We build small placement machines and belt slides, and each uses several 100 W motors.
We want our own AC servo motor, made under contract, to drive pulleys directly without a gearbox or brake.

1. Volume is 50,000 a year. The cost aim is 45 US dollars ex works, with feedback and leads.
2. From our 200 V three-phase drive it gives 100 W: 0.318 N m continuously at 3,000 r/min and 0.95 N m at peak. Top speed is 5,000 r/min.
3. It runs at rated torque without pause in air of 0 to 40 °C, on a 200 mm square aluminium plate. Insulation is class F.
4. It fits our standard mount: flange 40 mm square, pilot 30 h7 and 2.5 mm high, two M4 cap screws at opposite corners on a 46 mm circle. The screw heads lie behind the flange.
5. The shaft is plain, 8 h6, and reaches 25 mm in front of the flange. It carries 76 N sideways, 5 mm from its tip, and 39 N along its axis either way.
6. Behind the flange there is 90 mm. The housing stays within the 40 mm square, except on one side, where it may stand out 15 mm. Both leads leave there, toward the flange.
7. Mass is at most 600 g with leads.
8. Feedback gives 8,000 counts a turn and an index. At power-up the same three signal pairs report rotor position for commutation. Supply is 5 V.
9. The leads are at least 200 mm long, with four-way and nine-way plugs of 4.14 mm pitch to match our harness. Each withstands a 50 N pull.
10. A damaged feedback lead can be replaced without realigning the feedback.
11. Protection is IP40.
12. The motor creeps without visible stepping.
13. The maker is a small-motor works. Its casting and plastics tools open straight, without side cores.

---

**What the mount leaves for the motor**

The M4 heads are 7 mm across on a 23 mm radius, so their inner edges lie at 19.5 mm. Those two corners of the stator's frame are therefore cut back to a barrel of 19.3 mm radius, which leaves room for a stator of 36.5 mm.

With a stator bore of 20.5 mm and a stack of 36 mm, rated torque asks for a shear stress in the air gap of 0.318 / (2π × 0.0101² × 0.036), about 14 kPa. Peak torque asks for 41 kPa. A 24 mm stack would be lighter, but would need 21 and 62 kPa, with more current and heat in less copper. The 90 mm limit doesn't force that, so I keep 36 mm.

The housing lengths are 8 mm for the front bracket, 39.5 for the frame, 11.5 for the rear bracket and 18.5 for the cover: 77.5 mm.

**Twelve teeth, wound one at a time**

A closed stator ring is one stamping per layer. But its slots would open only about 0.6 mm at the bore, too narrow for a winding needle, and its punched-out centre would be scrap. I split the stator into twelve dovetailed teeth. Each is wound in the open, and single teeth nest closely in the strip, which serves the cost aim.

The sheet is 0.5 mm M400-50A, 72 layers to a tooth. Three half-sheared pegs lock each sheet to the next in the die. The top sheet is pierced there instead, so that stacks part.

A coil has 64 turns of 0.28 mm wire, 0.33 over its enamel. They take 64 × 0.33² = 7.0 mm² of the 7.2 available. Four coils in series make about 6.5 ohms a phase when cold, so at 1.1 A the copper loses 3 × 1.1² × 6.5 = 24 W, and about 33 W at 120 °C. I estimate 0.32 N m at that current.

At 3,000 r/min, 100 W at 1.1 A means 30 V induced per phase. At 5,000 r/min that becomes 50 V, or 87 V between phases, so a 200 V drive has voltage in hand.

Class F film wraps each coil side. Moulded PPS insulators carry the wire round the tooth's ends, a ring-shaped board joins the coils, and epoxy buries both ends. PBT insulators and an FR4 board would be cheaper, but both are commonly rated for about 130 °C, 25 short of class F. So the board is made of FR5 laminate rated for 155 °C, and the phase cores, whose ends lie in the same resin, are insulated with FEP.

**A frame that must grip hot and survive cold**

The frame closes the ring of teeth and carries heat to the flange. Its section is constant, reliefs included, so it is an aluminium extrusion, sawn and bored. It goes on hot, with 0.039 to 0.07 mm of interference.

From 20 to 95 °C aluminium outgrows steel by 36.5 × 11e-6 × 75 = 0.030 mm, so 0.009 mm of grip remains at worst. That still gives roughly 1 MPa of pressure and, at a friction of 0.1, about 7 N m against 0.95.

The reliefs leave floors only 1.05 mm thick, and the stretch gathers there. I estimate 200 MPa at the tightest fit, and about 220 at 0 °C. 6063-T6, at 170 MPa, would yield. 6061-T6, at 240, is only 9% above my estimate, which doesn't show that it holds.

**The fixed bearing sits beside the encoder**

The bearings are 55.3 mm apart. The side load acts 22.2 mm in front of the front one, which takes 76 × 77.5 / 55.3 = 107 N. The rear one takes 31 N. An 8 x 19 x 6 and a 6 x 15 x 5 bearing both have dynamic ratings above 1 kN.

The shaft is C45. Its weakest section is the 7.6 mm grinding undercut inside the rear end of the front bearing, where 1,630 N mm gives 38 MPa. Tripled for the notch, that is 114 MPa, against about 250 for C45 in rotating bending.

Fixing the front bearing would let the rear of the shaft move about 0.05 mm as the aluminium warms, a quarter of the encoder's gap. So the rear bearing is fixed against a shoulder, bonded, and backed by a retaining ring. The front one slides in its pocket on a wave washer that preloads both with 14 N. A harder pull draws the rotor forward by the rear bearing's play, up to about 0.1 mm.

**A rotor meant to creep smoothly**

Twelve teeth and eight poles cog every 15°. I use two rows of eight magnets, offset by half of that, 7.5°. Each row sits on a sintered core whose flats are turned 3.75° from its key. The second core goes on end for end, so one press tool makes both.

At 5,000 r/min a 1.3 g magnet pulls outward with about 3 N, which puts 1.5 MPa in the 0.15 mm aramid band. Outside the band 0.35 mm of air remains. Brass rings at both ends are drilled for balance.

**8,000 counts inside a 40 mm square**

A magnetic chip at the shaft's end would be cheaper. But an error of 0.3°, ordinary for such chips, is 7 counts. I choose a glass disc with 2,000 lines, read at a radius of 9.5 mm, where one line and its space take 0.03 mm.

The LED stands on the bracket side and the receiver hangs under the board. A shim under the brass hub sets the 0.2 mm gap between the disc and the slit plate on the receiver. A pull on the shaft widens this gap, so the two don't touch. The board shifts under its screws until the signals are strongest, and a slot in the hub turns the disc to match the winding.

**Two leads on one side**

Leads through the rear end would use length and point the wrong way. Two nylon outlets, 13 mm high, sit on one side instead. The rear one sends its cable forward and upward at 45°, over the front one.

A rubber bush is bonded on each cable, and its collars overlap the outlet's wall by 2 mm. A 50 N pull over the 108 mm² bond is 0.5 MPa.

Soldering the feedback lead to the board would leave loose cores near the disc, and a new lead would mean opening the encoder. So the board has a socket facing a window in the cover. The plug goes in from outside, and a silicone grommet shuts the window behind it.

**Castings that need few cuts**

Brackets and cover could be milled from bar, but at 50,000 a year and 45 dollars the chips and machine time cost too much. They are die-cast in A380, with draft, and then machined at their seats, bores and threads. The dies open straight, so the cover's window is milled. The outlets' mouths run down to their rims, so those moulds need no side core either.

**Assembly and service**

1. Wind the teeth, close the ring, shrink the frame on, solder the board and phase cores, and pot.
2. Build and balance the rotor, and press the rear bracket with its bearing on the shaft.
3. Lay the wave washer in the front bracket and set the stator on it. Lower rotor and rear bracket in on a guide, since the magnets pull. The rear bracket's slot is open to the front and slides over the lead grommet. Two M3 x 50 screws tie the rear bracket and frame to the flange.
4. Fit and align the encoder, then close the cover.
5. Plug in the feedback lead and fit the outlets.

**Against the brief**

1. Cost: not costed. Parts, tools and labour have to be priced against the 45 dollars before release.
2. Torque and speed: to be tested. The estimates reach 0.32 and 0.95 N m.
3. Continuous duty: to be tested. I estimate 120 °C in the winding, below class F's 155 °C, and 95 °C at housing and encoder. Wire, film, resin, insulators, connection board and phase cores are all rated for class F or better. The encoder board's plug is rated 105 °C, so that margin is thin. The heat test must measure it there too; if it gets hotter, plug and socket need a higher-rated type. The housing is too hot to touch, and protection from burns is missed: before release, the machine needs a vented guard that keeps hands off the motor, and the model doesn't have one. Its shape, vents and fixing have to be worked out with the buyer on his machines, and the heat test must be run with it in place. No sensor guards the winding, so the drive's overload trip has to. I release the motor only after a test on one already hot from rated torque, with the shaft held, in which the trip cuts the current before any phase of the winding passes 155 °C.
4. Mount: met, with a 40 mm flange, a pilot 30 h7 and 2.5 mm high, and two 4.5 mm holes for M4 screws on a 46 mm circle. The M4 heads enter from the side, beside the frame, because the rear bracket and cover stand up to 0.4 mm into their straight path.
5. Shaft: met for size, plain, 8 h6 and 25 mm long. Loads: met for strength, at 114 of about 250 MPa in the shaft. Along the axis, load and preload put 39 + 14 = 53 N on the rear bearing, whose static rating is about 500 N. Encoder signals under a 39 N pull are to be tested.
6. Room: met, at 77.6 of 90 mm with the label, and 13 of 15 mm to the side.
7. Mass: met, at about 500 of 600 g.
8. Feedback: missed as it stands. The disc's tracks give 8,000 counts and an index, but these leave over the same three pairs as the power-up signals. All of them need a line driver that switches the pairs from rotor position to counts, and the model doesn't have it. Its circuit, its place on the encoder board and the moment of switching, which must suit the drive, have to be worked out. The 5 V supply is then to be tested with it.
9. Leads: met for plugs and for length, at about 260 mm against 200. The 50 N pull is to be tested.
10. Feedback lead: met, since it unplugs from outside and the encoder stays closed. The motor lead is potted in and can't be replaced.
11. IP40: to be tested. At the shaft, the bearing's shield leaves 0.15 mm.
12. Creep: to be tested.
13. Straight-opening tools: met for castings and plastics. The bush's rubber mould needs a pin for its bore.

The frame's thin floors are the weakest spot, and need a cold test at the tightest fit. Before that, their stress has to be worked out on the true section; if it passes 240 MPa, the frame needs a stronger alloy.

design.py (build123d, millimetres) builds the pieces and their assembly, and ends with product, the parts list, where each made piece names the folder of its shop programs. Its other words: bodies: what moves as one, the first standing still; joins: how the copies of a body hold; joints: a tree, each at 0 in the pose drawn; flexible: thin and springy; cables: drawn only; order: each copy with the way it comes from, and how far; show: about six seconds of the product at work; stands: false if it is held, hung or bolted down; mounted: what a wall, door or bench holds; in_place: wound, tied or threaded where it sits; carries: the load of its use; yearly: how many are made in a year; spec: the ratings, loads, sizes and flows of such a product; drives: what moves each axis; tools: tool points with their payload; tolerances: datums, sizes and fits that matter, by piece. Part 1 of 2:

FILE: design.py
"""AC servo motor: 100 W, 200 V, eight poles, 40 mm flange, optical incremental encoder, no brake.

Pieces are drawn along their own z, which runs from the flange face toward the cover.
Their x points to the cable side. MOTOR lays that frame on the table.
"""

from math import cos, radians, sin, sqrt, tan

from build123d import *


# Housing
SQUARE = 40
OVER_CORNERS = 55
EDGE_R = 1
RELIEF = 8  # cut from a corner, for a screw head
FRONT_L, FRAME_L, REAR_L, COVER_L = 8, 39.5, 11.5, 18.5
REAR_AT = FRONT_L + FRAME_L
COVER_AT = REAR_AT + REAR_L
BOLT_R = 46 / 2
MOUNT_ANGLES, TIE_ANGLES = (-45, 135), (45, 225)
BARREL_R = 19.4  # floor of the reliefs
FRAME_BARREL_R = 19.3  # the frame has no draft there; painted, it clears the heads of ISO 4762 M4 mounting screws
REGISTER_L, REGISTER_PLAY = 1.5, 0.02
LEAD_IN = 0.3
STOCK, PAD_STOCK = 0.5, 0.7  # left on the castings for machining
DRAFT, CORE_DRAFT, COVER_DRAFT, PLASTIC_DRAFT = 1.5, 2.5, 1.2, 1

# Screws: thread and length
TIE_SCREW, TIE_CLEAR = (3, 50), 3.4
SMALL_SCREW, SMALL_CLEAR = (2, 6), 2.4
COVER_SCREW, EARTH_SCREW, HUB_SCREW, BOARD_SCREW = (2, 18), (2.5, 4), (2.5, 6), (2.2, 6.5)
PITCH = {2: 0.4, 2.5: 0.45, 3: 0.5}
PAN_HEADS = {2: (4, 1.6), 2.2: (4.2, 1.8), 2.5: (5, 2.1)}
SIDE_THREAD_L = 5.5  # the holes on the cable side are tapped through the wall
FRAME_THREAD_L, FRAME_DRILL_L = 3.7, 4.4  # the one in the frame is blind
HEAD_ROOM = 4.6  # pocket for an M2 pan head
SEAL_WASHER, EARTH_WASHER = (2.2, 5, 0.3), (2.7, 6, 0.5)  # bore, outside, thickness

# Bearings: bore, outside, width, inner ring's shoulder, ball
FRONT_BEARING = (8, 19, 6, 11.5, 3.2)  # 698 ZZ
REAR_BEARING = (6, 15, 5, 8.9, 2.8)  # 696 2RS; its contact seals shut the encoder's room
BALLS, SHIELD_SUNK, SHIELD_GAP, SEAL_GAP = 7, 0.3, 0.15, 0.02  # the seals' lips are drawn just clear of the inner ring
RETAINER_GROOVE, RETAINER_BORE, RETAINER_T = (15.7, 1.1), 12.6, 1  # DIN 472 groove; the ring takes a pull on the shaft
BEARING_PRESS, BEARING_PLAY = 0.005, 0.02  # journals k5, pockets H7
WAVE_OD, WAVE_ID, WAVE_T, WAVES = 18.6, 15, 0.2, 3
WAVE_FITTED, WAVE_FREE, WAVE_BITE = 0.7, 1.25, 0.2

# Front bracket: 40 mm servo flange, pilot 30 h7, two M4 screws on PCD 46
EAR = 5
MOUNT_HOLE, MOUNT_MOUTH, TIE_MOUTH = 4.5, 5, 3.3
PILOT_D, PILOT_H = 30, 2.5
RING_D, RING_DEPTH = 20.4, 0.25
OPENING_D, LIP = 13.2, 0.75
FRONT_REGISTER_D, FRONT_REGISTER_L = 36, 1.3  # ends short of the stack
FRONT_ROOM_R, FRONT_FLOOR, FRONT_BOSS_R = 17.2, 3, 11.6
POCKET_FLOOR = RING_DEPTH + LIP - PILOT_H
FRONT_BEARING_AT = POCKET_FLOOR + WAVE_FITTED
FRONT_BOSS_END = FRONT_BEARING_AT + FRONT_BEARING[2]

# Stator: twelve dovetailed segments
TEETH = 12
STATOR_D, STATOR_BORE = 36.5, 20.5
SHRINK_FIT = 0.07  # at its tightest: the closed ring is gauged to 0 / -0.015, and the frame goes on at 170 C
STACK_L, SHEET = 36, 0.5
SHEETS = round(STACK_L / SHEET)
STACK_AT = FRONT_L + REGISTER_L
STACK_END = STACK_AT + STACK_L
TOOTH_W, TIP_W, TIP_X, YOKE_X, SLOT_R = 3, 4.7, 11, 15.5, 0.4
DOVETAIL_AT, DOVETAIL_NECK, DOVETAIL_TIP, DOVETAIL_L, DOVETAIL_R, DOVETAIL_PLAY = 17.1, 0.7, 1.2, 0.8, 0.25, 0.03
STACK_HOLE_X, STACK_HOLE_D = 16.2, 1
INTERLOCKS, INTERLOCK_D, INTERLOCK_H, INTERLOCK_TIGHT = ((12.2, 0), (16.8, 2), (16.8, -2)), 0.8, 0.25, 0.01  # half-sheared pegs
FILM, FILM_PLAY = 0.125, 0.01
LINER_PROUD, LINER_LAP = 1.5, 2.2  # past each end of the stack, over the insulator; of its two flaps over each other
LINER_L = STACK_L + 2 * LINER_PROUD
COIL_X = (TIP_X + FILM, YOKE_X - FILM)
SADDLE_R = 0.5
SADDLE_H = LINER_PROUD + SADDLE_R
INNER_CHEEK_R, INNER_CHEEK_W, OUTER_CHEEK_H, CHEEK_DRAFT = 10.3, 5.1, 4.4, 0.6
OUTER_CHEEK_W = 6.6  # leaves the dovetail's socket open at both ends, for the next segment to slide in
FRONT_CHEEKS, REAR_CHEEKS = (3.5, 16.7), (5, 17.1)  # height of the inner one, radius of the outer one
PIN_D, PIN_L, PIN_SUNK, PIN_X, PIN_Y = 0.6, 5, 2, 16.1, 2
# Grade 2 wire, at its largest; square-packed it takes 7.0 of the coil's 7.2 mm2.
TURNS, WIRE_BARE, WIRE_D = 64, 0.28, 0.33  # 6.5 ohms a phase; with hot magnets 0.32 N m at 1.1 A and 0.95 at 3.5 A

# Connection board
STAR_OUTER_R, STAR_INNER_R, STAR_T, PIN_DRILL = 17.25, 10.6, 1.6, 0.9
PHASE_R, PHASE_ANGLES, PHASE_DRILL = 12, (-22, 0, 22), 0.9
STAR_AT = STACK_END + REAR_CHEEKS[0]

# Resin, 0.5 thick at least over every live part: outer radius, height there, radius of the step, height at the bore
FRONT_RESIN, REAR_RESIN = (16.85, 4.9, 12.3, 4), (17.5, 8, 14.3, 7.2)

# Rotor: two rows of eight magnets, offset against cogging
POLES, ROWS, SKEW = 8, 2, 7.5
ROW_L = STACK_L / ROWS
CORE_FLATS, CORE_BORE, CORE_PLAY = 15.5, 9, 0.04
KEY_FLAT = 4.1  # from the axis; drives the cores and sets their offset
MAGNET_W, MAGNET_T, MAGNET_EDGE, MAGNET_L = 6, 2, 0.7, ROW_L - 0.2
BAND_T = 0.15
BALANCE_D, BALANCE_BORE, BALANCE_T = 18, 9.1, 2  # the holes drilled in them as each rotor is balanced are left out

# Rear bracket, from its front face
REAR_EAR = 6
PAD_W = 21  # milled seat of the motor outlet
REAR_REGISTER_D = 37
REAR_ROOM_R, REAR_FLOOR, REAR_BOSS_R, REAR_BOSS_AT = 17.35, 10, 9.6, 5.2
REAR_BORE, REAR_BORE_L = 35.3, 6.5  # clears the potted connection board
SPIGOT_D, SPIGOT_L = 35, 2.5  # carries the encoder and centres the cover
BEARING_WALL, HUB_HOLE, RING_RELIEF_D = 1.5, 9, 12.5
LEAD_AT, LEAD_Y = 7.2, 1  # where the three phase cores pass the wall
LEAD_SLOT_W, LEAD_SLOT_END, LEAD_SLOT_R, LEAD_SLOT_FLOOR = 5.6, 9, 2.2, 16  # open to the front, so it slides over their grommet
GROMMET_SQUEEZE, SEALANT = 0.15, 0.1  # a side; room round the cores
EARTH_AT, LUG_TURN = (2.6, -4.1), 22  # outside, under the motor outlet
PLATFORM = REAR_L + SPIGOT_L
REAR_SEAT = PLATFORM - BEARING_WALL
RETAINER_SEAT = REAR_SEAT - REAR_BEARING[2]
REAR_BEARING_AT = REAR_AT + RETAINER_SEAT
LUG_D, LUG_T, LUG_BARREL = 5.5, 0.8, (2.2, 4.2, 4)  # its barrel is bent up: across, from the screw, high

# Shaft: end 8 h6 x 25, centre hole DIN 332 A1
SHAFT_D, SHAFT_OUT, TIP_CHAMFER = 8, 25, 0.5
CENTRE_D, CENTRE_PILOT, CENTRE_DEPTH = 2.1, 1, 2
COLLAR_D, NECK_D, STUB_D, STUB_L = 11, 8, 5, 4.5
UNDERCUT_W, UNDERCUT_DEPTH = 1, 0.2  # run-out for the grinding wheel
STUB_THREAD, STUB_DRILL, STUB_CENTRE_D = 5.5, 7, 3
COLLAR_END, SEAT_END = STACK_AT - BALANCE_T, STACK_END + BALANCE_T
FLAT_AT, SHAFT_FLAT = STACK_AT - 0.5, KEY_FLAT - CORE_PLAY
REAR_BEARING_END = REAR_BEARING_AT + REAR_BEARING[2]
JOURNAL_END = REAR_BEARING_END - 0.2
SHAFT_END = REAR_BEARING_END + STUB_L

# Encoder, from the bracket's platform
ENCODER_AT = REAR_AT + PLATFORM
BASE_R, BASE_HOLE, BASE_T = 16.9, 11.4, 2
BASE_FLAT = 16.4  # from the axis; keeps the gate's stub clear of the cover
BASE_SCREW_R, BASE_SCREW_ANGLES = 13, (25, 205)
PEG_R, PEG_ANGLES, PEG_HOLE, PEG_D, PEG_L, PEG_DEPTH = 12, (70, 235), 2, 1.85, 1.5, 2
TRACK_R, OPTIC_ANGLE = 9.5, 135
TOWER_SIDE, TOWER_H = 7, 5.2
LED_D, LED_H, LED_LENS, LED_FLANGE, LED_SEAT = 4.7, 2.6, 0.9, (5.4, 0.3), 1.5  # TO-46 can
LED_LEAD_D, LED_LEAD_PITCH, LED_LEAD_R, LED_DRILL, LED_GROOVE = 0.45, 2.54, 14.9, 0.7, (3.8, 1.1)
RECEIVER_SIDE, RECEIVER_T = 5, 0.9
SLIT_SIDE, SLIT_T = 5, 0.5  # lies flat on the receiver's window, aligned to its cells under a microscope
DISC_D, DISC_BORE, DISC_T, DISC_GAP = 24, 8, 0.8, 0.2  # the whole head lies over glass; the gap is to the slit plate
# A pull on the shaft draws the rotor forward by the rear bearing's play, 0.1 at most, or 0.3 onto the retaining ring without the bond.
# That takes the disc away from the slit plate; disc and hub have FLOAT_ROOM to the tower and the bracket.
FLOAT_ROOM = 0.5
SHIM = (5.1, 8, 0.2)  # under the hub: bore, outside, thickness; chosen from 0.1 to 0.35 to set DISC_GAP
HUB_AT = REAR_BEARING_END + SHIM[2]
DISC_AT = ENCODER_AT + TOWER_H + FLOAT_ROOM
BOARD_AT = DISC_AT + DISC_T + DISC_GAP + SLIT_T + RECEIVER_T
POST_R, POST_ANGLES, POST_D, POST_PILOT, POST_DEPTH = 14.6, (60, 180, 300), 4.4, 1.85, 6.3
POST_H = BOARD_AT - ENCODER_AT
HUB_NOSE_D, HUB_FLANGE_D, HUB_FLANGE_T, HUB_PLAY = 8, 10.6, 1, 0.02
HUB_BORE_L, HUB_WEB, HUB_SCREW_HOLE = STUB_L + 0.5, 1.2, 2.9
HUB_PROUD, HUB_SLOT = 1.4, (1.5, 1)  # above the disc; the slot for the phasing key: wide, deep
BOARD_R, BOARD_FLAT, BOARD_T, SCREW_NOTCH_R = 16.5, 14, 1, 1.7
BOARD_NOTCH = 2.7  # under its screws the board shifts 0.25 each way, and is locked where A and B are strongest
KEY_HOLE = 8.4  # passes a tubular key for the hub's slot, with the hexagon key for its screw inside
SOCKET_X, SOCKET_Y, SOCKET_SIZE = 13.5, 2.5, (5.35, 11, 4.2)  # Pico-Clasp, side entry: its mouth, facing the cover's window; deep, wide, high
SOCKET_POCKET, SOCKET_PITCH, BOARD_PLUG_L, BOARD_PLUG_H, PLUG_TIGHT = (3.5, 10, 3), 1, 2.5, 3.4, 0.03

# Cover, from its rim
COVER_R, COVER_FLAT_W, COVER_EDGE_R = 19.9, 23.8, 0.8
COVER_END, COVER_ROOM_R, SPIGOT_PLAY = 1.6, 17.2, 0.05
SEAL_CORD, SEAL_BORE, SEAL_L = 1, 36.6, 1.4
COVER_SCREW_R, COVER_SCREW_ANGLES, HEAD_SUNK, COVER_BOSS_D = 14.6, (90, 260), 2.1, 8.2  # uneven, so it fits one way only
LABEL = (24, 16, 0.1)

# Cable outlets: x along the motor, y upward, z out from its side
CABLE_D, CABLE_H = 7, 5.4
OUTLET_H, OUTLET_BLEND_R = 13, 3
OUTLET_WALL, OUTLET_FOOT, ROOM_CORNER_R, POCKET_WALL = 1.5, 3, 0.6, 1.1
SCREW_SLEEVE, SLEEVE_HOLE = (2.2, 3, OUTLET_FOOT), 2.92  # brass, so that no screw's preload rests on nylon
MOTOR_OUTLET_AT, MOTOR_OUTLET, MOTOR_OUTLET_BEVEL = 48.5, (17, 18, 3), (3, 5.5)  # length, width, radius of the rear corners
MOTOR_OUTLET_SCREWS = ((4.7, 6.5, 90), (-5, -12, -90))  # x, y, the way its pocket opens: in the rear bracket, and on a lug beside the mouth
OUTLET_LUG_W = 6.4
ENCODER_OUTLET_AT, ENCODER_OUTLET, ENCODER_OUTLET_BEVEL = 68, (17, 19.5, 2), (3, 5)
ENCODER_OUTLET_SCREWS = ((5.9, 5.2, 0), (-5.4, -5.4, 180))
MOUTH_RISE, MOUTH_OUT, MOUTH_ASIDE = 45, 6.2, 0.6  # the encoder cable leaves upward, over the motor outlet
WINDOW, WINDOW_DEPTH = (4.8, 11.2, 1.6), 6  # in the cover, for plugging in from outside: long, wide, corner radius
WINDOW_AT = (BOARD_AT + BOARD_T + SOCKET_SIZE[2] / 2 - ENCODER_OUTLET_AT, -SOCKET_Y)
CORE_GROMMET_L = SQUARE / 2 - SOCKET_X - BOARD_PLUG_L  # fills the window, down to the plug's back
BUSH_NECK_R, BUSH_SQUEEZE, BUSH_CATCH, BUSH_COLLARS = 4.3, 0.25, 2, (1.5, 1.7)  # both collars overlap the wall by BUSH_CATCH
NOTCH_R = BUSH_NECK_R - BUSH_SQUEEZE
BUSH_R = NOTCH_R + BUSH_CATCH
BUSH_SOLE = 0.3  # squeezed against the motor's side
POWER_CORE_D, POWER_PITCH, SIGNAL_CORE_D = 1.2, 1.25, 0.8

# Plugs: Mini-Universal Mate-N-Lok
WAY_PITCH, PLUG_RIM, PLUG_BODY_L, PLUG_L = 4.14, 0.75, 14, 23.7
LATCH, LATCH_W = ((9, 0), (11, 0), (11, 1.6), (18, 1.6), (18, 0.7), (19, 0.7), (20.5, 2.6), (3, 2.6), (3, 1.6), (9, 1.6)), 3.2
SILO, CAVITY_D, THROAT_D, THROAT = 3.7, 2.9, 2, (9, 11)
CONTACT_AT, FAN_L = 2, 20
CONTACT_R, CRIMP_R, LANCE_R, LANCE_L = 0.7, 1, 1.35, 2.5
MOTOR_PLUG_AT, ENCODER_PLUG_AT = (147, 32), (128, 50)

MOTOR = Location((0, 0, SQUARE / 2), (-90, 0, 0))
FOOT = (Align.CENTER, Align.CENTER, Align.MIN)


def polar(radius, angle):
    return radius * cos(radians(angle)), radius * sin(radians(angle))


def ring_of(radius, angles, z=0):
    return [(*polar(radius, angle), z) for angle in angles]


def slope(angle, length):
    return length * tan(radians(angle))


def nearest(sketch, *points):
    return [sketch.vertices().sort_by_distance((*point, 0))[0] for point in points]


def half_section(*points):
    """Half an axial section, through (radius, z) or (radius, z, corner radius)."""
    with BuildSketch(Plane.XZ) as section:
        Polygon(*[point[:2] for point in points], align=None)
        for point in points:
            if len(point) == 3:
                fillet(nearest(section, point[:2]), point[2])
    return section.sketch


def housing_outline(z, relieved=(), barrel_r=BARREL_R):
    """The motor's square, with the corners at the given angles cut back to the barrel."""
    with BuildSketch(Plane.XY.offset(z)) as outline:
        Rectangle(SQUARE, SQUARE)
        Circle(OVER_CORNERS / 2, mode=Mode.INTERSECT)
        if relieved:
            with Locations(*ring_of(SQUARE / sqrt(2), relieved)):
                Rectangle(2 * RELIEF, 2 * RELIEF, mode=Mode.SUBTRACT)
            Circle(barrel_r)
        fillet(outline.vertices(), EDGE_R)
    return outline.sketch


def radial_slots(radius, angles, width):
    """Slots that are round about the given places, and run outward from there."""
    with BuildSketch() as slots:
        with Locations(*[Rot(0, 0, angle) * Pos(radius + 2, 0) for angle in angles]):
            SlotCenterToCenter(4, width)
    return slots.sketch


def on_side(z):
    """An outlet's frame on the cable side."""
    return Location(Plane((SQUARE / 2, 0, z), x_dir=(0, 0, 1), z_dir=(1, 0, 0)))


# ---------------------------------------------------------------- housing


def front_casting():
    """The front bracket as it leaves the die, which parts at the flange face."""
    top = FRONT_L + FRONT_REGISTER_L + STOCK
    pilot_r, register_r, pocket_r = PILOT_D / 2 + STOCK, FRONT_REGISTER_D / 2 + STOCK, FRONT_BEARING[1] / 2 - LEAD_IN
    with BuildPart() as casting:
        extrude(housing_outline(-STOCK), EAR + STOCK, taper=DRAFT)
        extrude(housing_outline(-STOCK, MOUNT_ANGLES), FRONT_L + 2 * STOCK, taper=DRAFT)
        revolve(half_section((0, -PILOT_H), (pilot_r - slope(CORE_DRAFT, PILOT_H), -PILOT_H), (pilot_r, -STOCK, 0.8), (pilot_r + 2, -STOCK), (0, 0)))
        revolve(half_section((0, FRONT_L), (register_r, FRONT_L), (register_r - slope(CORE_DRAFT, top - FRONT_L), top), (0, top)))
        # room for the coil ends, bearing boss and cored pocket
        revolve(half_section(
            (0, -STOCK), (pocket_r - slope(CORE_DRAFT, FRONT_BOSS_END + STOCK), -STOCK, 0.8), (pocket_r, FRONT_BOSS_END),
            (FRONT_BOSS_R, FRONT_BOSS_END, 0.5), (FRONT_BOSS_R + slope(2 * CORE_DRAFT, FRONT_BOSS_END - FRONT_FLOOR), FRONT_FLOOR, 1),
            (FRONT_ROOM_R - slope(CORE_DRAFT, top - FRONT_FLOOR), FRONT_FLOOR, 1), (FRONT_ROOM_R, top), (0, top)), mode=Mode.SUBTRACT)
    return casting.part


def make_front_bracket():
    end, out = FRONT_L + FRONT_REGISTER_L, SQUARE
    pilot_r, register_r, pocket_r = PILOT_D / 2, (FRONT_REGISTER_D - REGISTER_PLAY) / 2, (FRONT_BEARING[1] + BEARING_PLAY) / 2
    with BuildPart() as bracket:
        add(front_casting())
        # flange face and pilot
        revolve(half_section((pilot_r - LEAD_IN, -PILOT_H), (out, -PILOT_H), (out, 0), (pilot_r, 0), (pilot_r, LEAD_IN - PILOT_H)), mode=Mode.SUBTRACT)
        # back face and register
        revolve(half_section((out, FRONT_L), (out, end + 1), (0, end + 1), (0, end), (register_r - LEAD_IN, end),
                             (register_r, end - LEAD_IN), (register_r, FRONT_L)), mode=Mode.SUBTRACT)
        # faced ring, opening, and the pocket in which the outer ring slides
        revolve(half_section(
            (0, -PILOT_H), (RING_D / 2, -PILOT_H), (RING_D / 2, RING_DEPTH - PILOT_H), (OPENING_D / 2, RING_DEPTH - PILOT_H),
            (OPENING_D / 2, POCKET_FLOOR), (pocket_r, POCKET_FLOOR), (pocket_r, FRONT_BOSS_END - LEAD_IN),
            (pocket_r + LEAD_IN, FRONT_BOSS_END), (0, FRONT_BOSS_END)), mode=Mode.SUBTRACT)
        with Locations(Plane.XY.reverse()):
            with Locations(*ring_of(BOLT_R, [-angle for angle in MOUNT_ANGLES])):
                CounterSinkHole(MOUNT_HOLE / 2, MOUNT_MOUTH / 2, counter_sink_angle=90)
            with Locations(*ring_of(BOLT_R, [-angle for angle in TIE_ANGLES])):
                CounterSinkHole(TIE_SCREW[0] / 2, TIE_MOUTH / 2, counter_sink_angle=90)
    return bracket.part


def frame_profile(bore):
    with BuildSketch() as profile:
        add(housing_outline(0, MOUNT_ANGLES, FRAME_BARREL_R))
        Circle(bore / 2, mode=Mode.SUBTRACT)
        with Locations(*ring_of(BOLT_R, TIE_ANGLES)):
            Circle(TIE_CLEAR / 2, mode=Mode.SUBTRACT)
    return profile.sketch


def make_frame():
    front_r, stator_r, rear_r = FRONT_REGISTER_D / 2, STATOR_D / 2, REAR_REGISTER_D / 2
    seat_end, tap_r = FRAME_L - REGISTER_L, SMALL_SCREW[0] / 2
    with BuildPart() as frame:
        extrude(frame_profile(FRONT_REGISTER_D), FRAME_L)
        # the stator's seat H6 ends at a shoulder; the rear register is wider, and leads the stator in
        revolve(half_section((0, 0), (front_r + LEAD_IN, 0), (front_r, LEAD_IN), (front_r, REGISTER_L), (stator_r, REGISTER_L),
                             (stator_r, seat_end - rear_r + stator_r), (rear_r, seat_end), (rear_r, FRAME_L - LEAD_IN),
                             (rear_r + LEAD_IN, FRAME_L), (0, FRAME_L)), mode=Mode.SUBTRACT)
        # blind thread for the motor outlet's lug, in the thick corner
        with Locations(on_side(MOTOR_OUTLET_AT - FRONT_L) * Pos(MOTOR_OUTLET_SCREWS[1][:2])):
            Hole(tap_r, FRAME_THREAD_L)
            Hole(tap_r - PITCH[SMALL_SCREW[0]] / 2, FRAME_DRILL_L)
    return frame.part


def rear_casting():
    """The rear bracket as it leaves the die, which parts at its front face."""
    low, top = -REGISTER_L - STOCK, PLATFORM + STOCK
    register_r, spigot_r, pocket_r = REAR_REGISTER_D / 2 + STOCK, SPIGOT_D / 2 + STOCK, REAR_BEARING[1] / 2 - LEAD_IN
    seat_r = SQUARE / 2 - 0.1
    with BuildPart() as casting:
        extrude(housing_outline(-STOCK, MOUNT_ANGLES, seat_r), REAR_EAR + STOCK, taper=COVER_DRAFT)
        extrude(housing_outline(-STOCK, MOUNT_ANGLES + TIE_ANGLES, seat_r), REAR_L + 2 * STOCK, taper=COVER_DRAFT)
        with BuildSketch(Plane.XY.offset(-STOCK)):
            RectangleRounded(SQUARE / 2 + PAD_STOCK, PAD_W, 0.3, align=(Align.MIN, Align.CENTER))
        extrude(amount=REAR_L + 2 * STOCK, taper=COVER_DRAFT)
        revolve(half_section((0, low), (register_r - slope(CORE_DRAFT, REGISTER_L), low), (register_r, -STOCK), (0, -STOCK)))
        revolve(half_section((0, REAR_L), (spigot_r, REAR_L), (spigot_r - slope(CORE_DRAFT, top - REAR_L), top), (0, top)))
        # room for the coil ends and leads, bearing boss and cored pocket
        revolve(half_section(
            (0, low), (REAR_ROOM_R, low), (REAR_ROOM_R - slope(CORE_DRAFT, REAR_FLOOR - low), REAR_FLOOR, 0.8),
            (REAR_BOSS_R + slope(2 * CORE_DRAFT, REAR_FLOOR - REAR_BOSS_AT), REAR_FLOOR, 0.8), (REAR_BOSS_R, REAR_BOSS_AT, 0.5), (pocket_r, REAR_BOSS_AT),
            (pocket_r - slope(CORE_DRAFT, REAR_SEAT - REAR_BOSS_AT), REAR_SEAT - LEAD_IN, 0.8), (0, REAR_SEAT - LEAD_IN)), mode=Mode.SUBTRACT)
    return casting.part


def make_rear_bracket():
    out = SQUARE
    register_r, spigot_r, pocket_r = (REAR_REGISTER_D - REGISTER_PLAY) / 2, (SPIGOT_D - SPIGOT_PLAY) / 2, (REAR_BEARING[1] + BEARING_PLAY) / 2
    with BuildPart() as bracket:
        add(rear_casting())
        # front face and register
        revolve(half_section((out, 0), (out, -REGISTER_L - 1), (0, -REGISTER_L - 1), (0, -REGISTER_L), (register_r - LEAD_IN, -REGISTER_L),
                             (register_r, LEAD_IN - REGISTER_L), (register_r, 0)), mode=Mode.SUBTRACT)
        # bore round the potted connection board
        revolve(half_section((REAR_RESIN[2], -REGISTER_L), (REAR_BORE / 2 + LEAD_IN, -REGISTER_L), (REAR_BORE / 2, LEAD_IN - REGISTER_L),
                             (REAR_BORE / 2, REAR_BORE_L), (REAR_RESIN[2], REAR_BORE_L)), mode=Mode.SUBTRACT)
        # cover seat, spigot and platform
        revolve(half_section((out, REAR_L), (out, PLATFORM + 1), (0, PLATFORM + 1), (0, PLATFORM), (spigot_r - LEAD_IN, PLATFORM),
                             (spigot_r, PLATFORM - LEAD_IN), (spigot_r, REAR_L)), mode=Mode.SUBTRACT)
        # bearing pocket; its shoulder touches the outer ring only
        revolve(half_section(
            (0, REAR_BOSS_AT), (pocket_r + LEAD_IN, REAR_BOSS_AT), (pocket_r, REAR_BOSS_AT + LEAD_IN), (pocket_r, REAR_SEAT),
            (RING_RELIEF_D / 2, REAR_SEAT), (RING_RELIEF_D / 2, REAR_SEAT + LEAD_IN), (HUB_HOLE / 2, REAR_SEAT + LEAD_IN),
            (HUB_HOLE / 2, PLATFORM), (0, PLATFORM)), mode=Mode.SUBTRACT)
        # groove for the retaining ring
        with Locations((0, 0, RETAINER_SEAT - RETAINER_GROOVE[1])):
            Cylinder(RETAINER_GROOVE[0] / 2, RETAINER_GROOVE[1], align=FOOT, mode=Mode.SUBTRACT)
        with Locations(*ring_of(BOLT_R, TIE_ANGLES)):
            Hole(TIE_CLEAR / 2)
        with Locations(*ring_of(BASE_SCREW_R, BASE_SCREW_ANGLES, PLATFORM), *ring_of(COVER_SCREW_R, COVER_SCREW_ANGLES, PLATFORM)):
            Hole(SMALL_SCREW[0] / 2, PLATFORM - REAR_FLOOR + 1)
        with Locations(*ring_of(PEG_R, PEG_ANGLES, PLATFORM)):
            Hole(PEG_HOLE / 2, PEG_DEPTH)
        # cable side: milled seat, slot for the leads, threads for the earth screw and the outlet
        with Locations(on_side(0)):
            Box(2 * SQUARE, SQUARE, 1, align=FOOT, mode=Mode.SUBTRACT)
        with BuildSketch(Plane(on_side(0))):
            with Locations((0, LEAD_Y)):
                RectangleRounded(2 * LEAD_SLOT_END, LEAD_SLOT_W, LEAD_SLOT_R)
        extrude(amount=LEAD_SLOT_FLOOR - SQUARE / 2, mode=Mode.SUBTRACT)
        with Locations(on_side(0) * Pos(EARTH_AT)):
            Hole(EARTH_SCREW[0] / 2, SIDE_THREAD_L)
        with Locations(on_side(MOTOR_OUTLET_AT - REAR_AT) * Pos(MOTOR_OUTLET_SCREWS[0][:2])):
            Hole(SMALL_SCREW[0] / 2, SIDE_THREAD_L)
    return bracket.part


def cover_casting():
    """The cover as it leaves the die, which parts at its rim."""
    roof = COVER_L - COVER_END
    with BuildPart() as room:
        revolve(half_section((0, -STOCK), (COVER_ROOM_R + 0.1, -STOCK), (COVER_ROOM_R + 0.1 - slope(COVER_DRAFT, roof + STOCK), roof, 1), (0, roof)))
        with BuildSketch(Plane.XY.offset(roof)):
            add(radial_slots(COVER_SCREW_R, COVER_SCREW_ANGLES, COVER_BOSS_D))
        extrude(amount=-HEAD_SUNK - 0.2, taper=2 * CORE_DRAFT, mode=Mode.SUBTRACT)
    with BuildPart() as casting:
        with BuildSketch(Plane.XY.offset(-STOCK)) as outline:
            Circle(COVER_R)
            Rectangle(SQUARE / 2 + PAD_STOCK, COVER_FLAT_W, align=(Align.MIN, Align.CENTER))
            fillet(outline.vertices().filter_by(lambda corner: corner.X > 0), 1.5)
        extrude(amount=COVER_L + STOCK, taper=COVER_DRAFT)
        fillet(casting.edges().group_by(Axis.Z)[-1], COVER_EDGE_R)
        add(room.part, mode=Mode.SUBTRACT)
        with BuildSketch(Plane.XY.offset(COVER_L)):
            with Locations(*ring_of(COVER_SCREW_R, COVER_SCREW_ANGLES)):
                Circle(SEAL_WASHER[1] / 2 + 0.4)
        extrude(amount=-HEAD_SUNK, taper=2 * CORE_DRAFT, mode=Mode.SUBTRACT)
    return casting.part


def window_outline(over=0):
    with BuildSketch() as outline:
        RectangleRounded(WINDOW[0] + 2 * over, WINDOW[1] + 2 * over, WINDOW[2] + over)
    return outline.sketch


def make_cover():
    seal_r, spigot_r, depth = SEAL_BORE / 2, SPIGOT_D / 2, SPIGOT_L + STOCK
    with BuildPart() as cover:
        add(cover_casting())
        # rim, seat of the seal and bore for the spigot
        revolve(half_section((0, -1), (SQUARE, -1), (SQUARE, 0), (seal_r + LEAD_IN, 0), (seal_r, LEAD_IN), (seal_r, SEAL_L),
                             (spigot_r, SEAL_L), (spigot_r, depth), (0, depth)), mode=Mode.SUBTRACT)
        with Locations(*ring_of(COVER_SCREW_R, COVER_SCREW_ANGLES, COVER_L)):
            Hole(SMALL_CLEAR / 2, COVER_END + HEAD_SUNK + 1)
        # cable side: milled seat, two tapped holes, and the window with its lead-in
        seat = on_side(ENCODER_OUTLET_AT - COVER_AT)
        with Locations(seat):
            Box(SQUARE, SQUARE, 1, align=FOOT, mode=Mode.SUBTRACT)
            with Locations(*[(x, y) for x, y, _ in ENCODER_OUTLET_SCREWS]):
                Hole(SMALL_SCREW[0] / 2, SIDE_THREAD_L)
        extrude(seat * Pos(WINDOW_AT) * window_outline(), -WINDOW_DEPTH, mode=Mode.SUBTRACT)
        extrude(seat * Pos(WINDOW_AT) * window_outline(LEAD_IN), -LEAD_IN, taper=45, mode=Mode.SUBTRACT)
    return cover.part


def make_label():
    with BuildPart() as label:
        with BuildSketch():
            RectangleRounded(*LABEL[:2], 1.5)
        extrude(amount=LABEL[2])
    return label.part


# ---------------------------------------------------------------- stator


def lamination_outline():
    """One tooth with its share of the yoke, about the motor's axis."""
    half, outer_r = 180 / TEETH, (STATOR_D + SHRINK_FIT) / 2
    joint_y = slope(half, YOKE_X)
    with BuildSketch() as outline:
        Polygon((YOKE_X, -joint_y), polar(SQUARE, -half), polar(SQUARE, half), (YOKE_X, joint_y), align=None)
        Circle(outer_r, mode=Mode.INTERSECT)
        Rectangle(YOKE_X, TOOTH_W, align=(Align.MIN, Align.CENTER))
        Rectangle(TIP_X, TIP_W, align=(Align.MIN, Align.CENTER))
        Circle(STATOR_BORE / 2, mode=Mode.SUBTRACT)
        fillet(nearest(outline, *[(x, side * TOOTH_W / 2) for x in (TIP_X, YOKE_X) for side in (1, -1)]), SLOT_R)
        for angle, play, mode in ((half, 0, Mode.ADD), (-half, DOVETAIL_PLAY, Mode.SUBTRACT)):
            neck, tip, length = DOVETAIL_NECK / 2 + play, DOVETAIL_TIP / 2 + play, DOVETAIL_L + play
            dovetail = [(DOVETAIL_AT + across, along) for across, along in ((-neck, 0), (neck, 0), (tip, length), (-tip, length))]
            Polygon(*dovetail, align=None, rotation=angle, mode=mode)
            fillet(nearest(outline, *[tuple(Vector(corner).rotate(Axis.Z, angle))[:2] for corner in dovetail[2:]]), DOVETAIL_R)
        with Locations((STACK_HOLE_X, 0)):
            Circle(STACK_HOLE_D / 2, mode=Mode.SUBTRACT)
    return outline.sketch


def make_lamination():
    """Its three pegs are pressed into the pits of the next sheet as the die stacks them."""
    with BuildPart() as lamination:
        extrude(lamination_outline(), SHEET)
        with Locations(*INTERLOCKS):
            Cylinder(INTERLOCK_D / 2, INTERLOCK_H, align=FOOT, mode=Mode.SUBTRACT)
            with Locations((0, 0, SHEET)):
                Cylinder((INTERLOCK_D + INTERLOCK_TIGHT) / 2, INTERLOCK_H, align=FOOT)
    return lamination.part


def make_end_lamination():
    """Pierced where the others have pegs, so that one stack parts from the next."""
    with BuildPart() as lamination:
        extrude(lamination_outline(), SHEET)
        with Locations(*INTERLOCKS):
            Hole(INTERLOCK_D / 2)
    return lamination.part


def beside_slot_middle(x, films):
    """The point at x that lies so many layers of film from the middle of a slot."""
    half = 180 / TEETH
    return x, slope(half, x) - (FILM_PLAY + films * FILM) / cos(radians(half))


def liner_corners(inset=0):
    """From the edge of the under flap, round tooth tip, flank and yoke, to the edge of the outer flap; inset: 0 outside, 1 inside."""
    tip, flank, yoke = TIP_X + inset * FILM, TOOTH_W / 2 + inset * FILM, YOKE_X - inset * FILM
    return [beside_slot_middle(TIP_X + LINER_LAP, 1.1 + inset), beside_slot_middle(tip, 1.1 + inset), (tip, flank), (yoke, flank),
            beside_slot_middle(yoke, inset), beside_slot_middle(COIL_X[0], inset)]


def make_slot_liner():
    """Film that wraps one side of a coil all round, so two layers lie between neighbouring phases."""
    outside, inside = liner_corners(), liner_corners(1)
    with BuildPart() as liner:
        with BuildSketch() as section:
            Polygon(*outside, *reversed(inside), align=None)
            fillet(nearest(section, *outside[1:-1]), SLOT_R)
            fillet(nearest(section, *inside[1:-1]), SLOT_R - FILM)
        extrude(amount=LINER_L / 2, both=True)
    return liner.part


def cheek_outline(flat_x, radius, width, inset=0):
    """A cheek of an insulator: flat toward the coil, round about the axis on its other side."""
    inward = inset if radius > flat_x else -inset
    flat_x, radius, half = flat_x + inward, radius - inward, width / 2 - inset
    corner_x = sqrt(radius**2 - half**2)
    with BuildSketch() as cheek:
        with BuildLine():
            Polyline((corner_x, half), (flat_x, half), (flat_x, -half), (corner_x, -half))
            ThreePointArc((corner_x, -half), (radius, 0), (corner_x, half))
        make_face()
        fillet(cheek.vertices(), 0.25)
    return cheek.sketch


def cheeks(sizes):
    """Flat face, radius, width and height of the inner and the outer cheek."""
    return (TIP_X, INNER_CHEEK_R, INNER_CHEEK_W, sizes[0]), (YOKE_X, sizes[1], OUTER_CHEEK_W, OUTER_CHEEK_H)


def insulator(sizes):
    """A saddle between two cheeks. It carries the slot's faces on past the tooth's end, and the liners lap it there."""
    with BuildPart() as body:
        with BuildSketch(Plane.YZ.offset(TIP_X - 0.1)) as saddle:
            Rectangle(TOOTH_W, SADDLE_H, align=(Align.CENTER, Align.MIN))
            fillet(saddle.vertices().group_by(Axis.Y)[-1], SADDLE_R)
        extrude(amount=YOKE_X - TIP_X + 0.2)
        for *outline, high in cheeks(sizes):
            loft([cheek_outline(*outline), Pos(0, 0, high) * cheek_outline(*outline, slope(CHEEK_DRAFT, high))])
        with Locations((STACK_HOLE_X, 0)):
            Cylinder(STACK_HOLE_D / 2 - 0.05, 1, align=(Align.CENTER, Align.CENTER, Align.MAX))
    return body.part


def make_front_insulator():
    return insulator(FRONT_CHEEKS)


def make_rear_insulator():
    """Moulded over two terminal pins; its inner cheek carries the connection board."""
    with BuildPart() as body:
        add(insulator(REAR_CHEEKS))
        with Locations(*[(PIN_X, side * PIN_Y, OUTER_CHEEK_H) for side in (1, -1)]):
            Hole(PIN_D / 2, PIN_SUNK)
    return body.part


def make_terminal_pin():
    with BuildPart() as pin:
        Cylinder(PIN_D / 2, PIN_L, align=FOOT)
        chamfer(pin.edges().filter_by(GeomType.CIRCLE), 0.1)
    return pin.part


def make_coil():
    """The wound bundle, about the middle of the stack, with its two ends wrapped round the pins."""
    inside = TOOTH_W / 2 + FILM
    wrap_z = STACK_L / 2 + OUTER_CHEEK_H + WIRE_D / 2 + 0.05
    rise_x, lap_end = COIL_X[1] - 0.7, TIP_X + LINER_LAP
    with BuildPart() as coil:
        with BuildSketch(Plane.YZ.offset(COIL_X[0]), mode=Mode.PRIVATE) as turn:
            RectangleRounded(2 * inside, STACK_L + 2 * SADDLE_H, SADDLE_R)
        with BuildSketch() as section:
            corners = [beside_slot_middle(COIL_X[0], 2.1), (COIL_X[0], inside), (COIL_X[1], inside), beside_slot_middle(COIL_X[1], 1)]
            Polygon(*corners, beside_slot_middle(lap_end + WIRE_D, 1), beside_slot_middle(lap_end, 2.1), align=None)
            fillet(nearest(section, *corners), 0.3)
        sweep(path=turn.sketch.wire())
        with Locations(*[(0, side * PIN_Y, wrap_z) for side in (1, -1)]):
            with Locations((rise_x, 0, WIRE_D / 2)):
                Box(WIRE_D, WIRE_D, 1.8, align=(Align.CENTER, Align.CENTER, Align.MAX))
                Box(PIN_X - rise_x, WIRE_D, WIRE_D, align=(Align.MIN, Align.CENTER, Align.MAX))
            with Locations((PIN_X, 0)):
                Cylinder(PIN_D / 2 + WIRE_D, WIRE_D)
                Cylinder(PIN_D / 2, WIRE_D, mode=Mode.SUBTRACT)
    return coil.part


def pin_places():
    """Start and end pin of each coil in turn."""
    return [tuple(Vector(PIN_X, side * PIN_Y).rotate(Axis.Z, k * 360 / TEETH))[:2] for k in range(TEETH) for side in (-1, 1)]


def connection_board_outline():
    with BuildSketch() as outline:
        Circle(STAR_OUTER_R)
        Circle(STAR_INNER_R, mode=Mode.SUBTRACT)
    return outline.sketch


def make_connection_board():
    with BuildPart() as board:
        extrude(connection_board_outline(), STAR_T)
        with Locations(*pin_places()):
            Hole(PIN_DRILL / 2)
        with Locations(*ring_of(PHASE_R, PHASE_ANGLES)):
            Hole(PHASE_DRILL / 2)
    return board.part


def potting(resin, cheek_sizes):
    """Resin round the coil ends, from the stack's end face. What runs between the wires and along the slots is left out"""
    outer_r, high, step_r, low = resin
    bore_r = STATOR_BORE / 2
    with BuildPart() as coil_end:
        for x in (TIP_X, YOKE_X):
            half = beside_slot_middle(x, 0.8)[1]
            corner_r = half - (TOOTH_W / 2 + FILM - SADDLE_R)
            with BuildSketch(Plane.YZ.offset(x)):
                RectangleRounded(2 * half, 2 * (LINER_PROUD + corner_r), corner_r)
        loft()
        for *outline, cheek_h in cheeks(cheek_sizes):
            extrude(cheek_outline(*outline), cheek_h, dir=(0, 0, 1))
    with BuildPart() as body:
        revolve(half_section((bore_r, 0), (outer_r, 0), (outer_r, high - LEAD_IN), (outer_r - LEAD_IN, high),
                             (step_r + high - low, high), (step_r, low), (bore_r, low)))
        with BuildSketch():
            RegularPolygon(YOKE_X, TEETH, major_radius=False, rotation=180 / TEETH)
            RegularPolygon(TIP_X, TEETH, major_radius=False, rotation=180 / TEETH, mode=Mode.SUBTRACT)
        extrude(amount=LINER_PROUD, mode=Mode.SUBTRACT)
        with PolarLocations(0, TEETH):
            add(coil_end.part, mode=Mode.SUBTRACT)
    return body.part


def make_front_potting():
    return potting(FRONT_RESIN, FRONT_CHEEKS)


def make_rear_potting():
    """It also buries the pins, the connection board and the ends of the three phase cores."""
    board_z = REAR_CHEEKS[0]
    with BuildPart() as body:
        add(potting(REAR_RESIN, REAR_CHEEKS))
        extrude(Pos(0, 0, board_z) * connection_board_outline(), STAR_T, mode=Mode.SUBTRACT)
        with PolarLocations(0, TEETH):
            with Locations(*[(PIN_X, side * PIN_Y, board_z) for side in (1, -1)]):
                Cylinder(PIN_D / 2, OUTER_CHEEK_H + PIN_L - PIN_SUNK - board_z, align=FOOT, mode=Mode.SUBTRACT)
                with Locations((-0.5, 0)):
                    Box(2.4, 1.4, 1.5, align=(Align.CENTER, Align.CENTER, Align.MAX), mode=Mode.SUBTRACT)
        with Locations(*ring_of(PHASE_R, PHASE_ANGLES, board_z + STAR_T)):
            Cylinder(POWER_CORE_D / 2 + 0.2, STAR_T, align=FOOT, mode=Mode.SUBTRACT)
    return body.part


def make_lead_grommet():
    """Fills the rear bracket's slot, from the frame's end and the potting outward; sealant lies round its three cores."""
    with BuildPart() as grommet:
        with BuildSketch() as outline:
            Rectangle(LEAD_SLOT_END + GROMMET_SQUEEZE, LEAD_SLOT_W + 2 * GROMMET_SQUEEZE, align=(Align.MIN, Align.CENTER))
            fillet(outline.vertices().group_by(Axis.X)[-1], LEAD_SLOT_R + GROMMET_SQUEEZE)
            with Locations((LEAD_AT, 0)):
                SlotCenterToCenter(2 * POWER_PITCH, POWER_CORE_D + SEALANT, rotation=90, mode=Mode.SUBTRACT)
        extrude(amount=REAR_RESIN[0] - SQUARE / 2)
    return grommet.part


def make_earth_lug():
    across, out, high = LUG_BARREL
    with BuildPart() as lug:
        with BuildSketch():
            Circle(LUG_D / 2)
            Rectangle(out, across * 0.8, align=(Align.MIN, Align.CENTER))
            Circle(EARTH_SCREW[0] / 2 + 0.1, mode=Mode.SUBTRACT)
        extrude(amount=LUG_T)
        with Locations((out, 0)):
            Cylinder(across / 2, high, align=FOOT)
        with Locations((out, 0, high)):
            Hole(POWER_CORE_D / 2, high - LUG_T)
    return lug.part


# ---------------------------------------------------------------- rotor

# Ground seats of the shaft: diameter, from, to
SHAFT_SEATS = {
    "end": (SHAFT_D, -SHAFT_OUT, FRONT_BEARING_AT),
    "front journal": (FRONT_BEARING[0] + BEARING_PRESS, FRONT_BEARING_AT, FRONT_BOSS_END - UNDERCUT_W),
    "core": (CORE_BORE - CORE_PLAY, COLLAR_END + UNDERCUT_W, SEAT_END),
    "rear journal": (REAR_BEARING[0] + BEARING_PRESS, REAR_BEARING_AT + UNDERCUT_W, JOURNAL_END),
    "stub": (STUB_D - HUB_PLAY, JOURNAL_END + UNDERCUT_W, SHAFT_END),
}


def make_shaft():
    end, front, core, journal, stub = (seat[0] / 2 for seat in SHAFT_SEATS.values())
    collar, neck, cut = COLLAR_D / 2, NECK_D / 2, UNDERCUT_DEPTH
    cone = slope(60, (CENTRE_D - CENTRE_PILOT) / 2)
    tap_r = HUB_SCREW[0] / 2
    drill_r = tap_r - PITCH[HUB_SCREW[0]] / 2
    with BuildPart() as shaft:
        revolve(half_section(
            (0, -SHAFT_OUT), (end - TIP_CHAMFER, -SHAFT_OUT), (end, TIP_CHAMFER - SHAFT_OUT),
            (end, FRONT_BEARING_AT), (front, FRONT_BEARING_AT),
            (front, FRONT_BOSS_END - UNDERCUT_W), (front - cut, FRONT_BOSS_END - UNDERCUT_W), (front - cut, FRONT_BOSS_END),
            (collar, FRONT_BOSS_END), (collar, COLLAR_END),
            (core - cut, COLLAR_END), (core - cut, COLLAR_END + UNDERCUT_W), (core, COLLAR_END + UNDERCUT_W),
            (core, SEAT_END), (neck, SEAT_END + 1), (neck, REAR_BEARING_AT),
            (journal - cut, REAR_BEARING_AT), (journal - cut, REAR_BEARING_AT + UNDERCUT_W), (journal, REAR_BEARING_AT + UNDERCUT_W),
            (journal, JOURNAL_END - LEAD_IN), (journal - LEAD_IN, JOURNAL_END),
            (stub - cut, JOURNAL_END), (stub - cut, JOURNAL_END + UNDERCUT_W), (stub, JOURNAL_END + UNDERCUT_W),
            (stub, SHAFT_END - LEAD_IN), (stub - LEAD_IN, SHAFT_END), (0, SHAFT_END)))
        # flat for the cores
        with Locations((SHAFT_FLAT, 0, FLAT_AT)):
            Box(CORE_BORE, CORE_BORE, REAR_BEARING_AT - FLAT_AT, align=(Align.MIN, Align.CENTER, Align.MIN), mode=Mode.SUBTRACT)
        # centre hole
        revolve(half_section((0, -SHAFT_OUT), (CENTRE_D / 2, -SHAFT_OUT), (CENTRE_PILOT / 2, cone - SHAFT_OUT),
                             (CENTRE_PILOT / 2, CENTRE_DEPTH - SHAFT_OUT), (0, CENTRE_DEPTH + slope(31, CENTRE_PILOT / 2) - SHAFT_OUT)), mode=Mode.SUBTRACT)
        # thread for the hub's screw, with a centre at its mouth
        revolve(half_section((0, SHAFT_END), (0, SHAFT_END - STUB_DRILL - slope(31, drill_r)), (drill_r, SHAFT_END - STUB_DRILL),
                             (drill_r, SHAFT_END - STUB_THREAD), (tap_r, SHAFT_END - STUB_THREAD),
                             (tap_r, SHAFT_END - slope(60, STUB_CENTRE_D / 2 - tap_r)), (STUB_CENTRE_D / 2, SHAFT_END)), mode=Mode.SUBTRACT)
    return shaft.part


def core_outline():
    """An octagon whose flats seat the magnets, turned by half the offset: the second core goes on end for end."""
    with BuildSketch() as outline:
        RegularPolygon(CORE_FLATS / 2, POLES, major_radius=False, rotation=180 / POLES + SKEW / 2)
        fillet(outline.vertices(), 0.5)
    return outline.sketch


def core_bore(under=0):
    with BuildSketch() as bore:
        Circle(CORE_BORE / 2 - under)
        with Locations((KEY_FLAT - under, 0)):
            Rectangle(CORE_BORE, CORE_BORE, align=(Align.MIN, Align.CENTER), mode=Mode.SUBTRACT)
    return bore.sketch


def make_rotor_core():
    with BuildPart() as core:
        extrude(core_outline(), ROW_L)
        extrude(core_bore(), ROW_L, mode=Mode.SUBTRACT)
        with Locations(Plane.XY.reverse(), Plane.XY.offset(ROW_L)):
            CounterSinkHole(KEY_FLAT / 2, CORE_BORE / 2 + LEAD_IN, counter_sink_angle=90)
    return core.part


def make_balance_ring():
    with BuildPart() as ring:
        Cylinder(BALANCE_D / 2, BALANCE_T, align=FOOT)
        Hole(BALANCE_BORE / 2)
    return ring.part


def make_magnet():
    """A loaf, flat on the core and thinner toward its edges."""
    with BuildPart() as magnet:
        with BuildSketch():
            with BuildLine():
                Polyline((MAGNET_EDGE, -MAGNET_W / 2), (0, -MAGNET_W / 2), (0, MAGNET_W / 2), (MAGNET_EDGE, MAGNET_W / 2))
                ThreePointArc((MAGNET_EDGE, MAGNET_W / 2), (MAGNET_T, 0), (MAGNET_EDGE, -MAGNET_W / 2))
            make_face()
        extrude(amount=MAGNET_L / 2, both=True)
    return magnet.part


def make_magnet_band():
    crown_r = CORE_FLATS / 2 + MAGNET_T
    with BuildPart() as band:
        Cylinder(crown_r + BAND_T, STACK_L, align=FOOT)
        Hole(crown_r)
    return band.part


def inner_ring(size):
    bore, outside, width, shoulder, ball = size
    with BuildPart() as ring:
        Cylinder(shoulder / 2, width, align=FOOT)
        Hole(bore / 2)
        chamfer(ring.edges().filter_by(GeomType.CIRCLE).filter_by(lambda edge: edge.radius < shoulder / 2 - 0.1), 0.2)
        with Locations((0, 0, width / 2)):
            Torus((bore + outside) / 4, ball / 2 + 0.02, mode=Mode.SUBTRACT)
    return ring.part


def outer_ring(size, gap):
    """The outer ring, its shields or seals and its balls as one solid"""
    bore, outside, width, shoulder, ball = size
    out, land, lip = outside / 2, (bore + outside - shoulder) / 2, shoulder / 2 + gap
    with BuildPart() as ring:
        revolve(half_section((lip, SHIELD_SUNK), (land, SHIELD_SUNK), (land, 0), (out - 0.2, 0), (out, 0.2), (out, width - 0.2), (out - 0.2, width),
                             (land, width), (land, width - SHIELD_SUNK), (lip, width - SHIELD_SUNK)))
        with Locations((0, 0, width / 2)):
            with PolarLocations((bore + outside) / 4, BALLS, 10):
                Sphere(ball / 2)
    return ring.part


def make_front_inner_ring():
    return inner_ring(FRONT_BEARING)

def make_front_outer_ring():
    return outer_ring(FRONT_BEARING, SHIELD_GAP)


def make_rear_inner_ring():
    return inner_ring(REAR_BEARING)


def make_rear_outer_ring():
    return outer_ring(REAR_BEARING, SEAL_GAP)


def make_retaining_ring():
    """A split ring without lugs, which would rub on the inner ring; drawn as it sits in its groove."""
    with BuildPart() as ring:
        with BuildSketch():
            Circle(RETAINER_GROOVE[0] / 2)
            Circle(RETAINER_BORE / 2, mode=Mode.SUBTRACT)
            Rectangle(RETAINER_GROOVE[0], 3, align=(Align.MIN, Align.CENTER), mode=Mode.SUBTRACT)
        extrude(amount=-RETAINER_T)
    return ring.part


def make_wave_washer():
    """Lower than when free; its crests are drawn a little into the outer ring that they preload."""
    steps, rise = 8 * WAVES, (WAVE_FITTED + WAVE_BITE - WAVE_T) / 2
    rims = [Edge.make_spline([Vector(*polar(d / 2, 360 * k / steps), rise * (1 - cos(radians(360 * WAVES * k / steps)))) for k in range(steps)], periodic=True)
            for d in (WAVE_ID, WAVE_OD)]
    with BuildPart() as washer:
        add(Solid.extrude(Face.make_surface_from_curves(*rims), (0, 0, WAVE_T)))
    return washer.part


# ---------------------------------------------------------------- encoder

HUB_COLLAR_AT = ENCODER_AT + FLOAT_ROOM - HUB_AT
HUB_SEAT_AT = DISC_AT - HUB_AT
HUB_L = HUB_SEAT_AT + DISC_T + HUB_PROUD
HUB_SPIGOT_D = DISC_BORE - 0.1  # room to centre the disc before the glue sets


def make_disc_hub():
    """Its collar throws off any grease from the bearing. The slot in its end turns it on the shaft, and holds it while the screw is tightened."""
    nose, flange, spigot, bore = HUB_NOSE_D / 2, HUB_FLANGE_D / 2, HUB_SPIGOT_D / 2, STUB_D / 2
    web_end = HUB_BORE_L + HUB_WEB
    with BuildPart() as hub:
        revolve(half_section(
            (bore + LEAD_IN, 0), (nose, 0), (nose, HUB_COLLAR_AT), (flange, HUB_COLLAR_AT), (flange, HUB_COLLAR_AT + HUB_FLANGE_T),
            (nose, HUB_COLLAR_AT + HUB_FLANGE_T), (nose, HUB_SEAT_AT - HUB_FLANGE_T), (flange, HUB_SEAT_AT - HUB_FLANGE_T), (flange, HUB_SEAT_AT),
            (spigot, HUB_SEAT_AT), (spigot, HUB_L - LEAD_IN), (spigot - LEAD_IN, HUB_L),
            (bore, HUB_L), (bore, web_end), (HUB_SCREW_HOLE / 2, web_end), (HUB_SCREW_HOLE / 2, HUB_BORE_L), (bore, HUB_BORE_L), (bore, LEAD_IN)))
        with Locations((0, 0, HUB_L - HUB_SLOT[1])):
            Box(HUB_FLANGE_D, *HUB_SLOT, align=FOOT, mode=Mode.SUBTRACT)
    return hub.part


def make_code_disc():
    with BuildPart() as disc:
        Cylinder(DISC_D / 2, DISC_T, align=FOOT)
        Hole(DISC_BORE / 2)
    return disc.part


def make_slit_plate():
    with BuildPart() as plate:
        Box(SLIT_SIDE, SLIT_SIDE, SLIT_T, align=FOOT)
    return plate.part


OPTIC = Rot(0, 0, OPTIC_ANGLE) * Pos(TRACK_R, 0)


def led_recess():
    """Under the encoder base: room for the LED's flange and its leads."""
    with BuildPart() as recess:
        with Locations(OPTIC):
            Cylinder(LED_FLANGE[0] / 2 + 0.2, LED_SEAT, align=FOOT)
            Box(LED_LEAD_R - TRACK_R, *LED_GROOVE, align=(Align.MIN, Align.CENTER, Align.MIN))
    return recess.part


def make_encoder_base():
    with BuildPart() as base:
        with BuildSketch():
            Circle(BASE_R)
            Circle(BASE_HOLE / 2, mode=Mode.SUBTRACT)
            with Locations((BASE_FLAT, 0)):
                Rectangle(BASE_R, 2 * BASE_R, align=(Align.MIN, Align.CENTER), mode=Mode.SUBTRACT)
            add(radial_slots(COVER_SCREW_R, COVER_SCREW_ANGLES, 2 * SCREW_NOTCH_R), mode=Mode.SUBTRACT)
            with Locations(OPTIC * Pos(LED_LEAD_R - TRACK_R + 1.2, 0)):
                RectangleRounded(4, LED_GROOVE[0] + 0.6, 0.5, mode=Mode.SUBTRACT)
            with Locations(*ring_of(BASE_SCREW_R, BASE_SCREW_ANGLES)):
                Circle(SMALL_CLEAR / 2, mode=Mode.SUBTRACT)
        extrude(amount=BASE_T)
        # posts for the board
        with BuildSketch(Plane.XY.offset(BASE_T)):
            with Locations(*ring_of(POST_R, POST_ANGLES)):
                Circle(POST_D / 2)
        extrude(amount=POST_H - BASE_T, taper=PLASTIC_DRAFT)
        # tower for the LED
        with BuildSketch(Plane.XY.offset(BASE_T)):
            with Locations(OPTIC):
                RectangleRounded(TOWER_SIDE, TOWER_SIDE, EDGE_R)
        extrude(amount=TOWER_H - BASE_T, taper=PLASTIC_DRAFT)
        with Locations(*ring_of(PEG_R, PEG_ANGLES)):
            Cylinder(PEG_D / 2, PEG_L, align=(Align.CENTER, Align.CENTER, Align.MAX))
        chamfer(base.edges().group_by(Axis.Z)[0], LEAD_IN)
        with Locations(*ring_of(POST_R, POST_ANGLES, POST_H)):
            CounterSinkHole(POST_PILOT / 2, POST_PILOT / 2 + LEAD_IN, POST_DEPTH, 90)
        with Locations(OPTIC):
            Hole(LED_D / 2 + 0.1)
        add(led_recess(), mode=Mode.SUBTRACT)
    return base.part


def make_led():
    """A TO-46 can with a lens; the origin is on its flange. Its leads are formed out and up to the board."""
    can_r, (flange_d, flange_t) = LED_D / 2, LED_FLANGE
    low, out, top = LED_GROOVE[1] / 2 - LED_SEAT, LED_LEAD_R - TRACK_R, POST_H + BOARD_T + 0.6 - LED_SEAT
    with BuildPart() as led:
        with BuildSketch(Plane.XZ):
            with BuildLine():
                Polyline((0, LED_H + LED_LENS), (0, -flange_t), (flange_d / 2, -flange_t), (flange_d / 2, 0), (can_r, 0), (can_r, LED_H), (can_r - 0.4, LED_H))
                TangentArc((0, LED_H + LED_LENS), (can_r - 0.4, LED_H), tangent=(1, 0))
            make_face()
        revolve()
        for y in (LED_LEAD_PITCH / 2, -LED_LEAD_PITCH / 2):
            with BuildLine() as lead:
                FilletPolyline((0, y, 0), (0, y, low), (out, y, low), (out, y, top), radius=0.4)
            with BuildSketch():
                with Locations((0, y)):
                    Circle(LED_LEAD_D / 2)
            sweep(path=lead.wire())
    return led.part


def led_pads():
    return [tuple(Vector(LED_LEAD_R, side * LED_LEAD_PITCH / 2).rotate(Axis.Z, OPTIC_ANGLE))[:2] for side in (-1, 1)]


def encoder_board_outline():
    with BuildSketch() as outline:
        Circle(BOARD_R)
        with Locations((BOARD_FLAT, 0)):
            Rectangle(BOARD_R, 2 * BOARD_R, align=(Align.MIN, Align.CENTER), mode=Mode.SUBTRACT)
        add(radial_slots(COVER_SCREW_R, COVER_SCREW_ANGLES, 2 * SCREW_NOTCH_R), mode=Mode.SUBTRACT)
        add(radial_slots(POST_R, POST_ANGLES, BOARD_NOTCH), mode=Mode.SUBTRACT)
        Circle(KEY_HOLE / 2, mode=Mode.SUBTRACT)
    return outline.sketch


def make_encoder_board():
    with BuildPart() as board:
        extrude(encoder_board_outline(), BOARD_T)
        with Locations(*led_pads()):
            Hole(LED_DRILL / 2)
    return board.part


def make_receiver():
    with BuildPart() as receiver:
        Box(RECEIVER_SIDE, RECEIVER_SIDE, RECEIVER_T, align=FOOT)
    return receiver.part
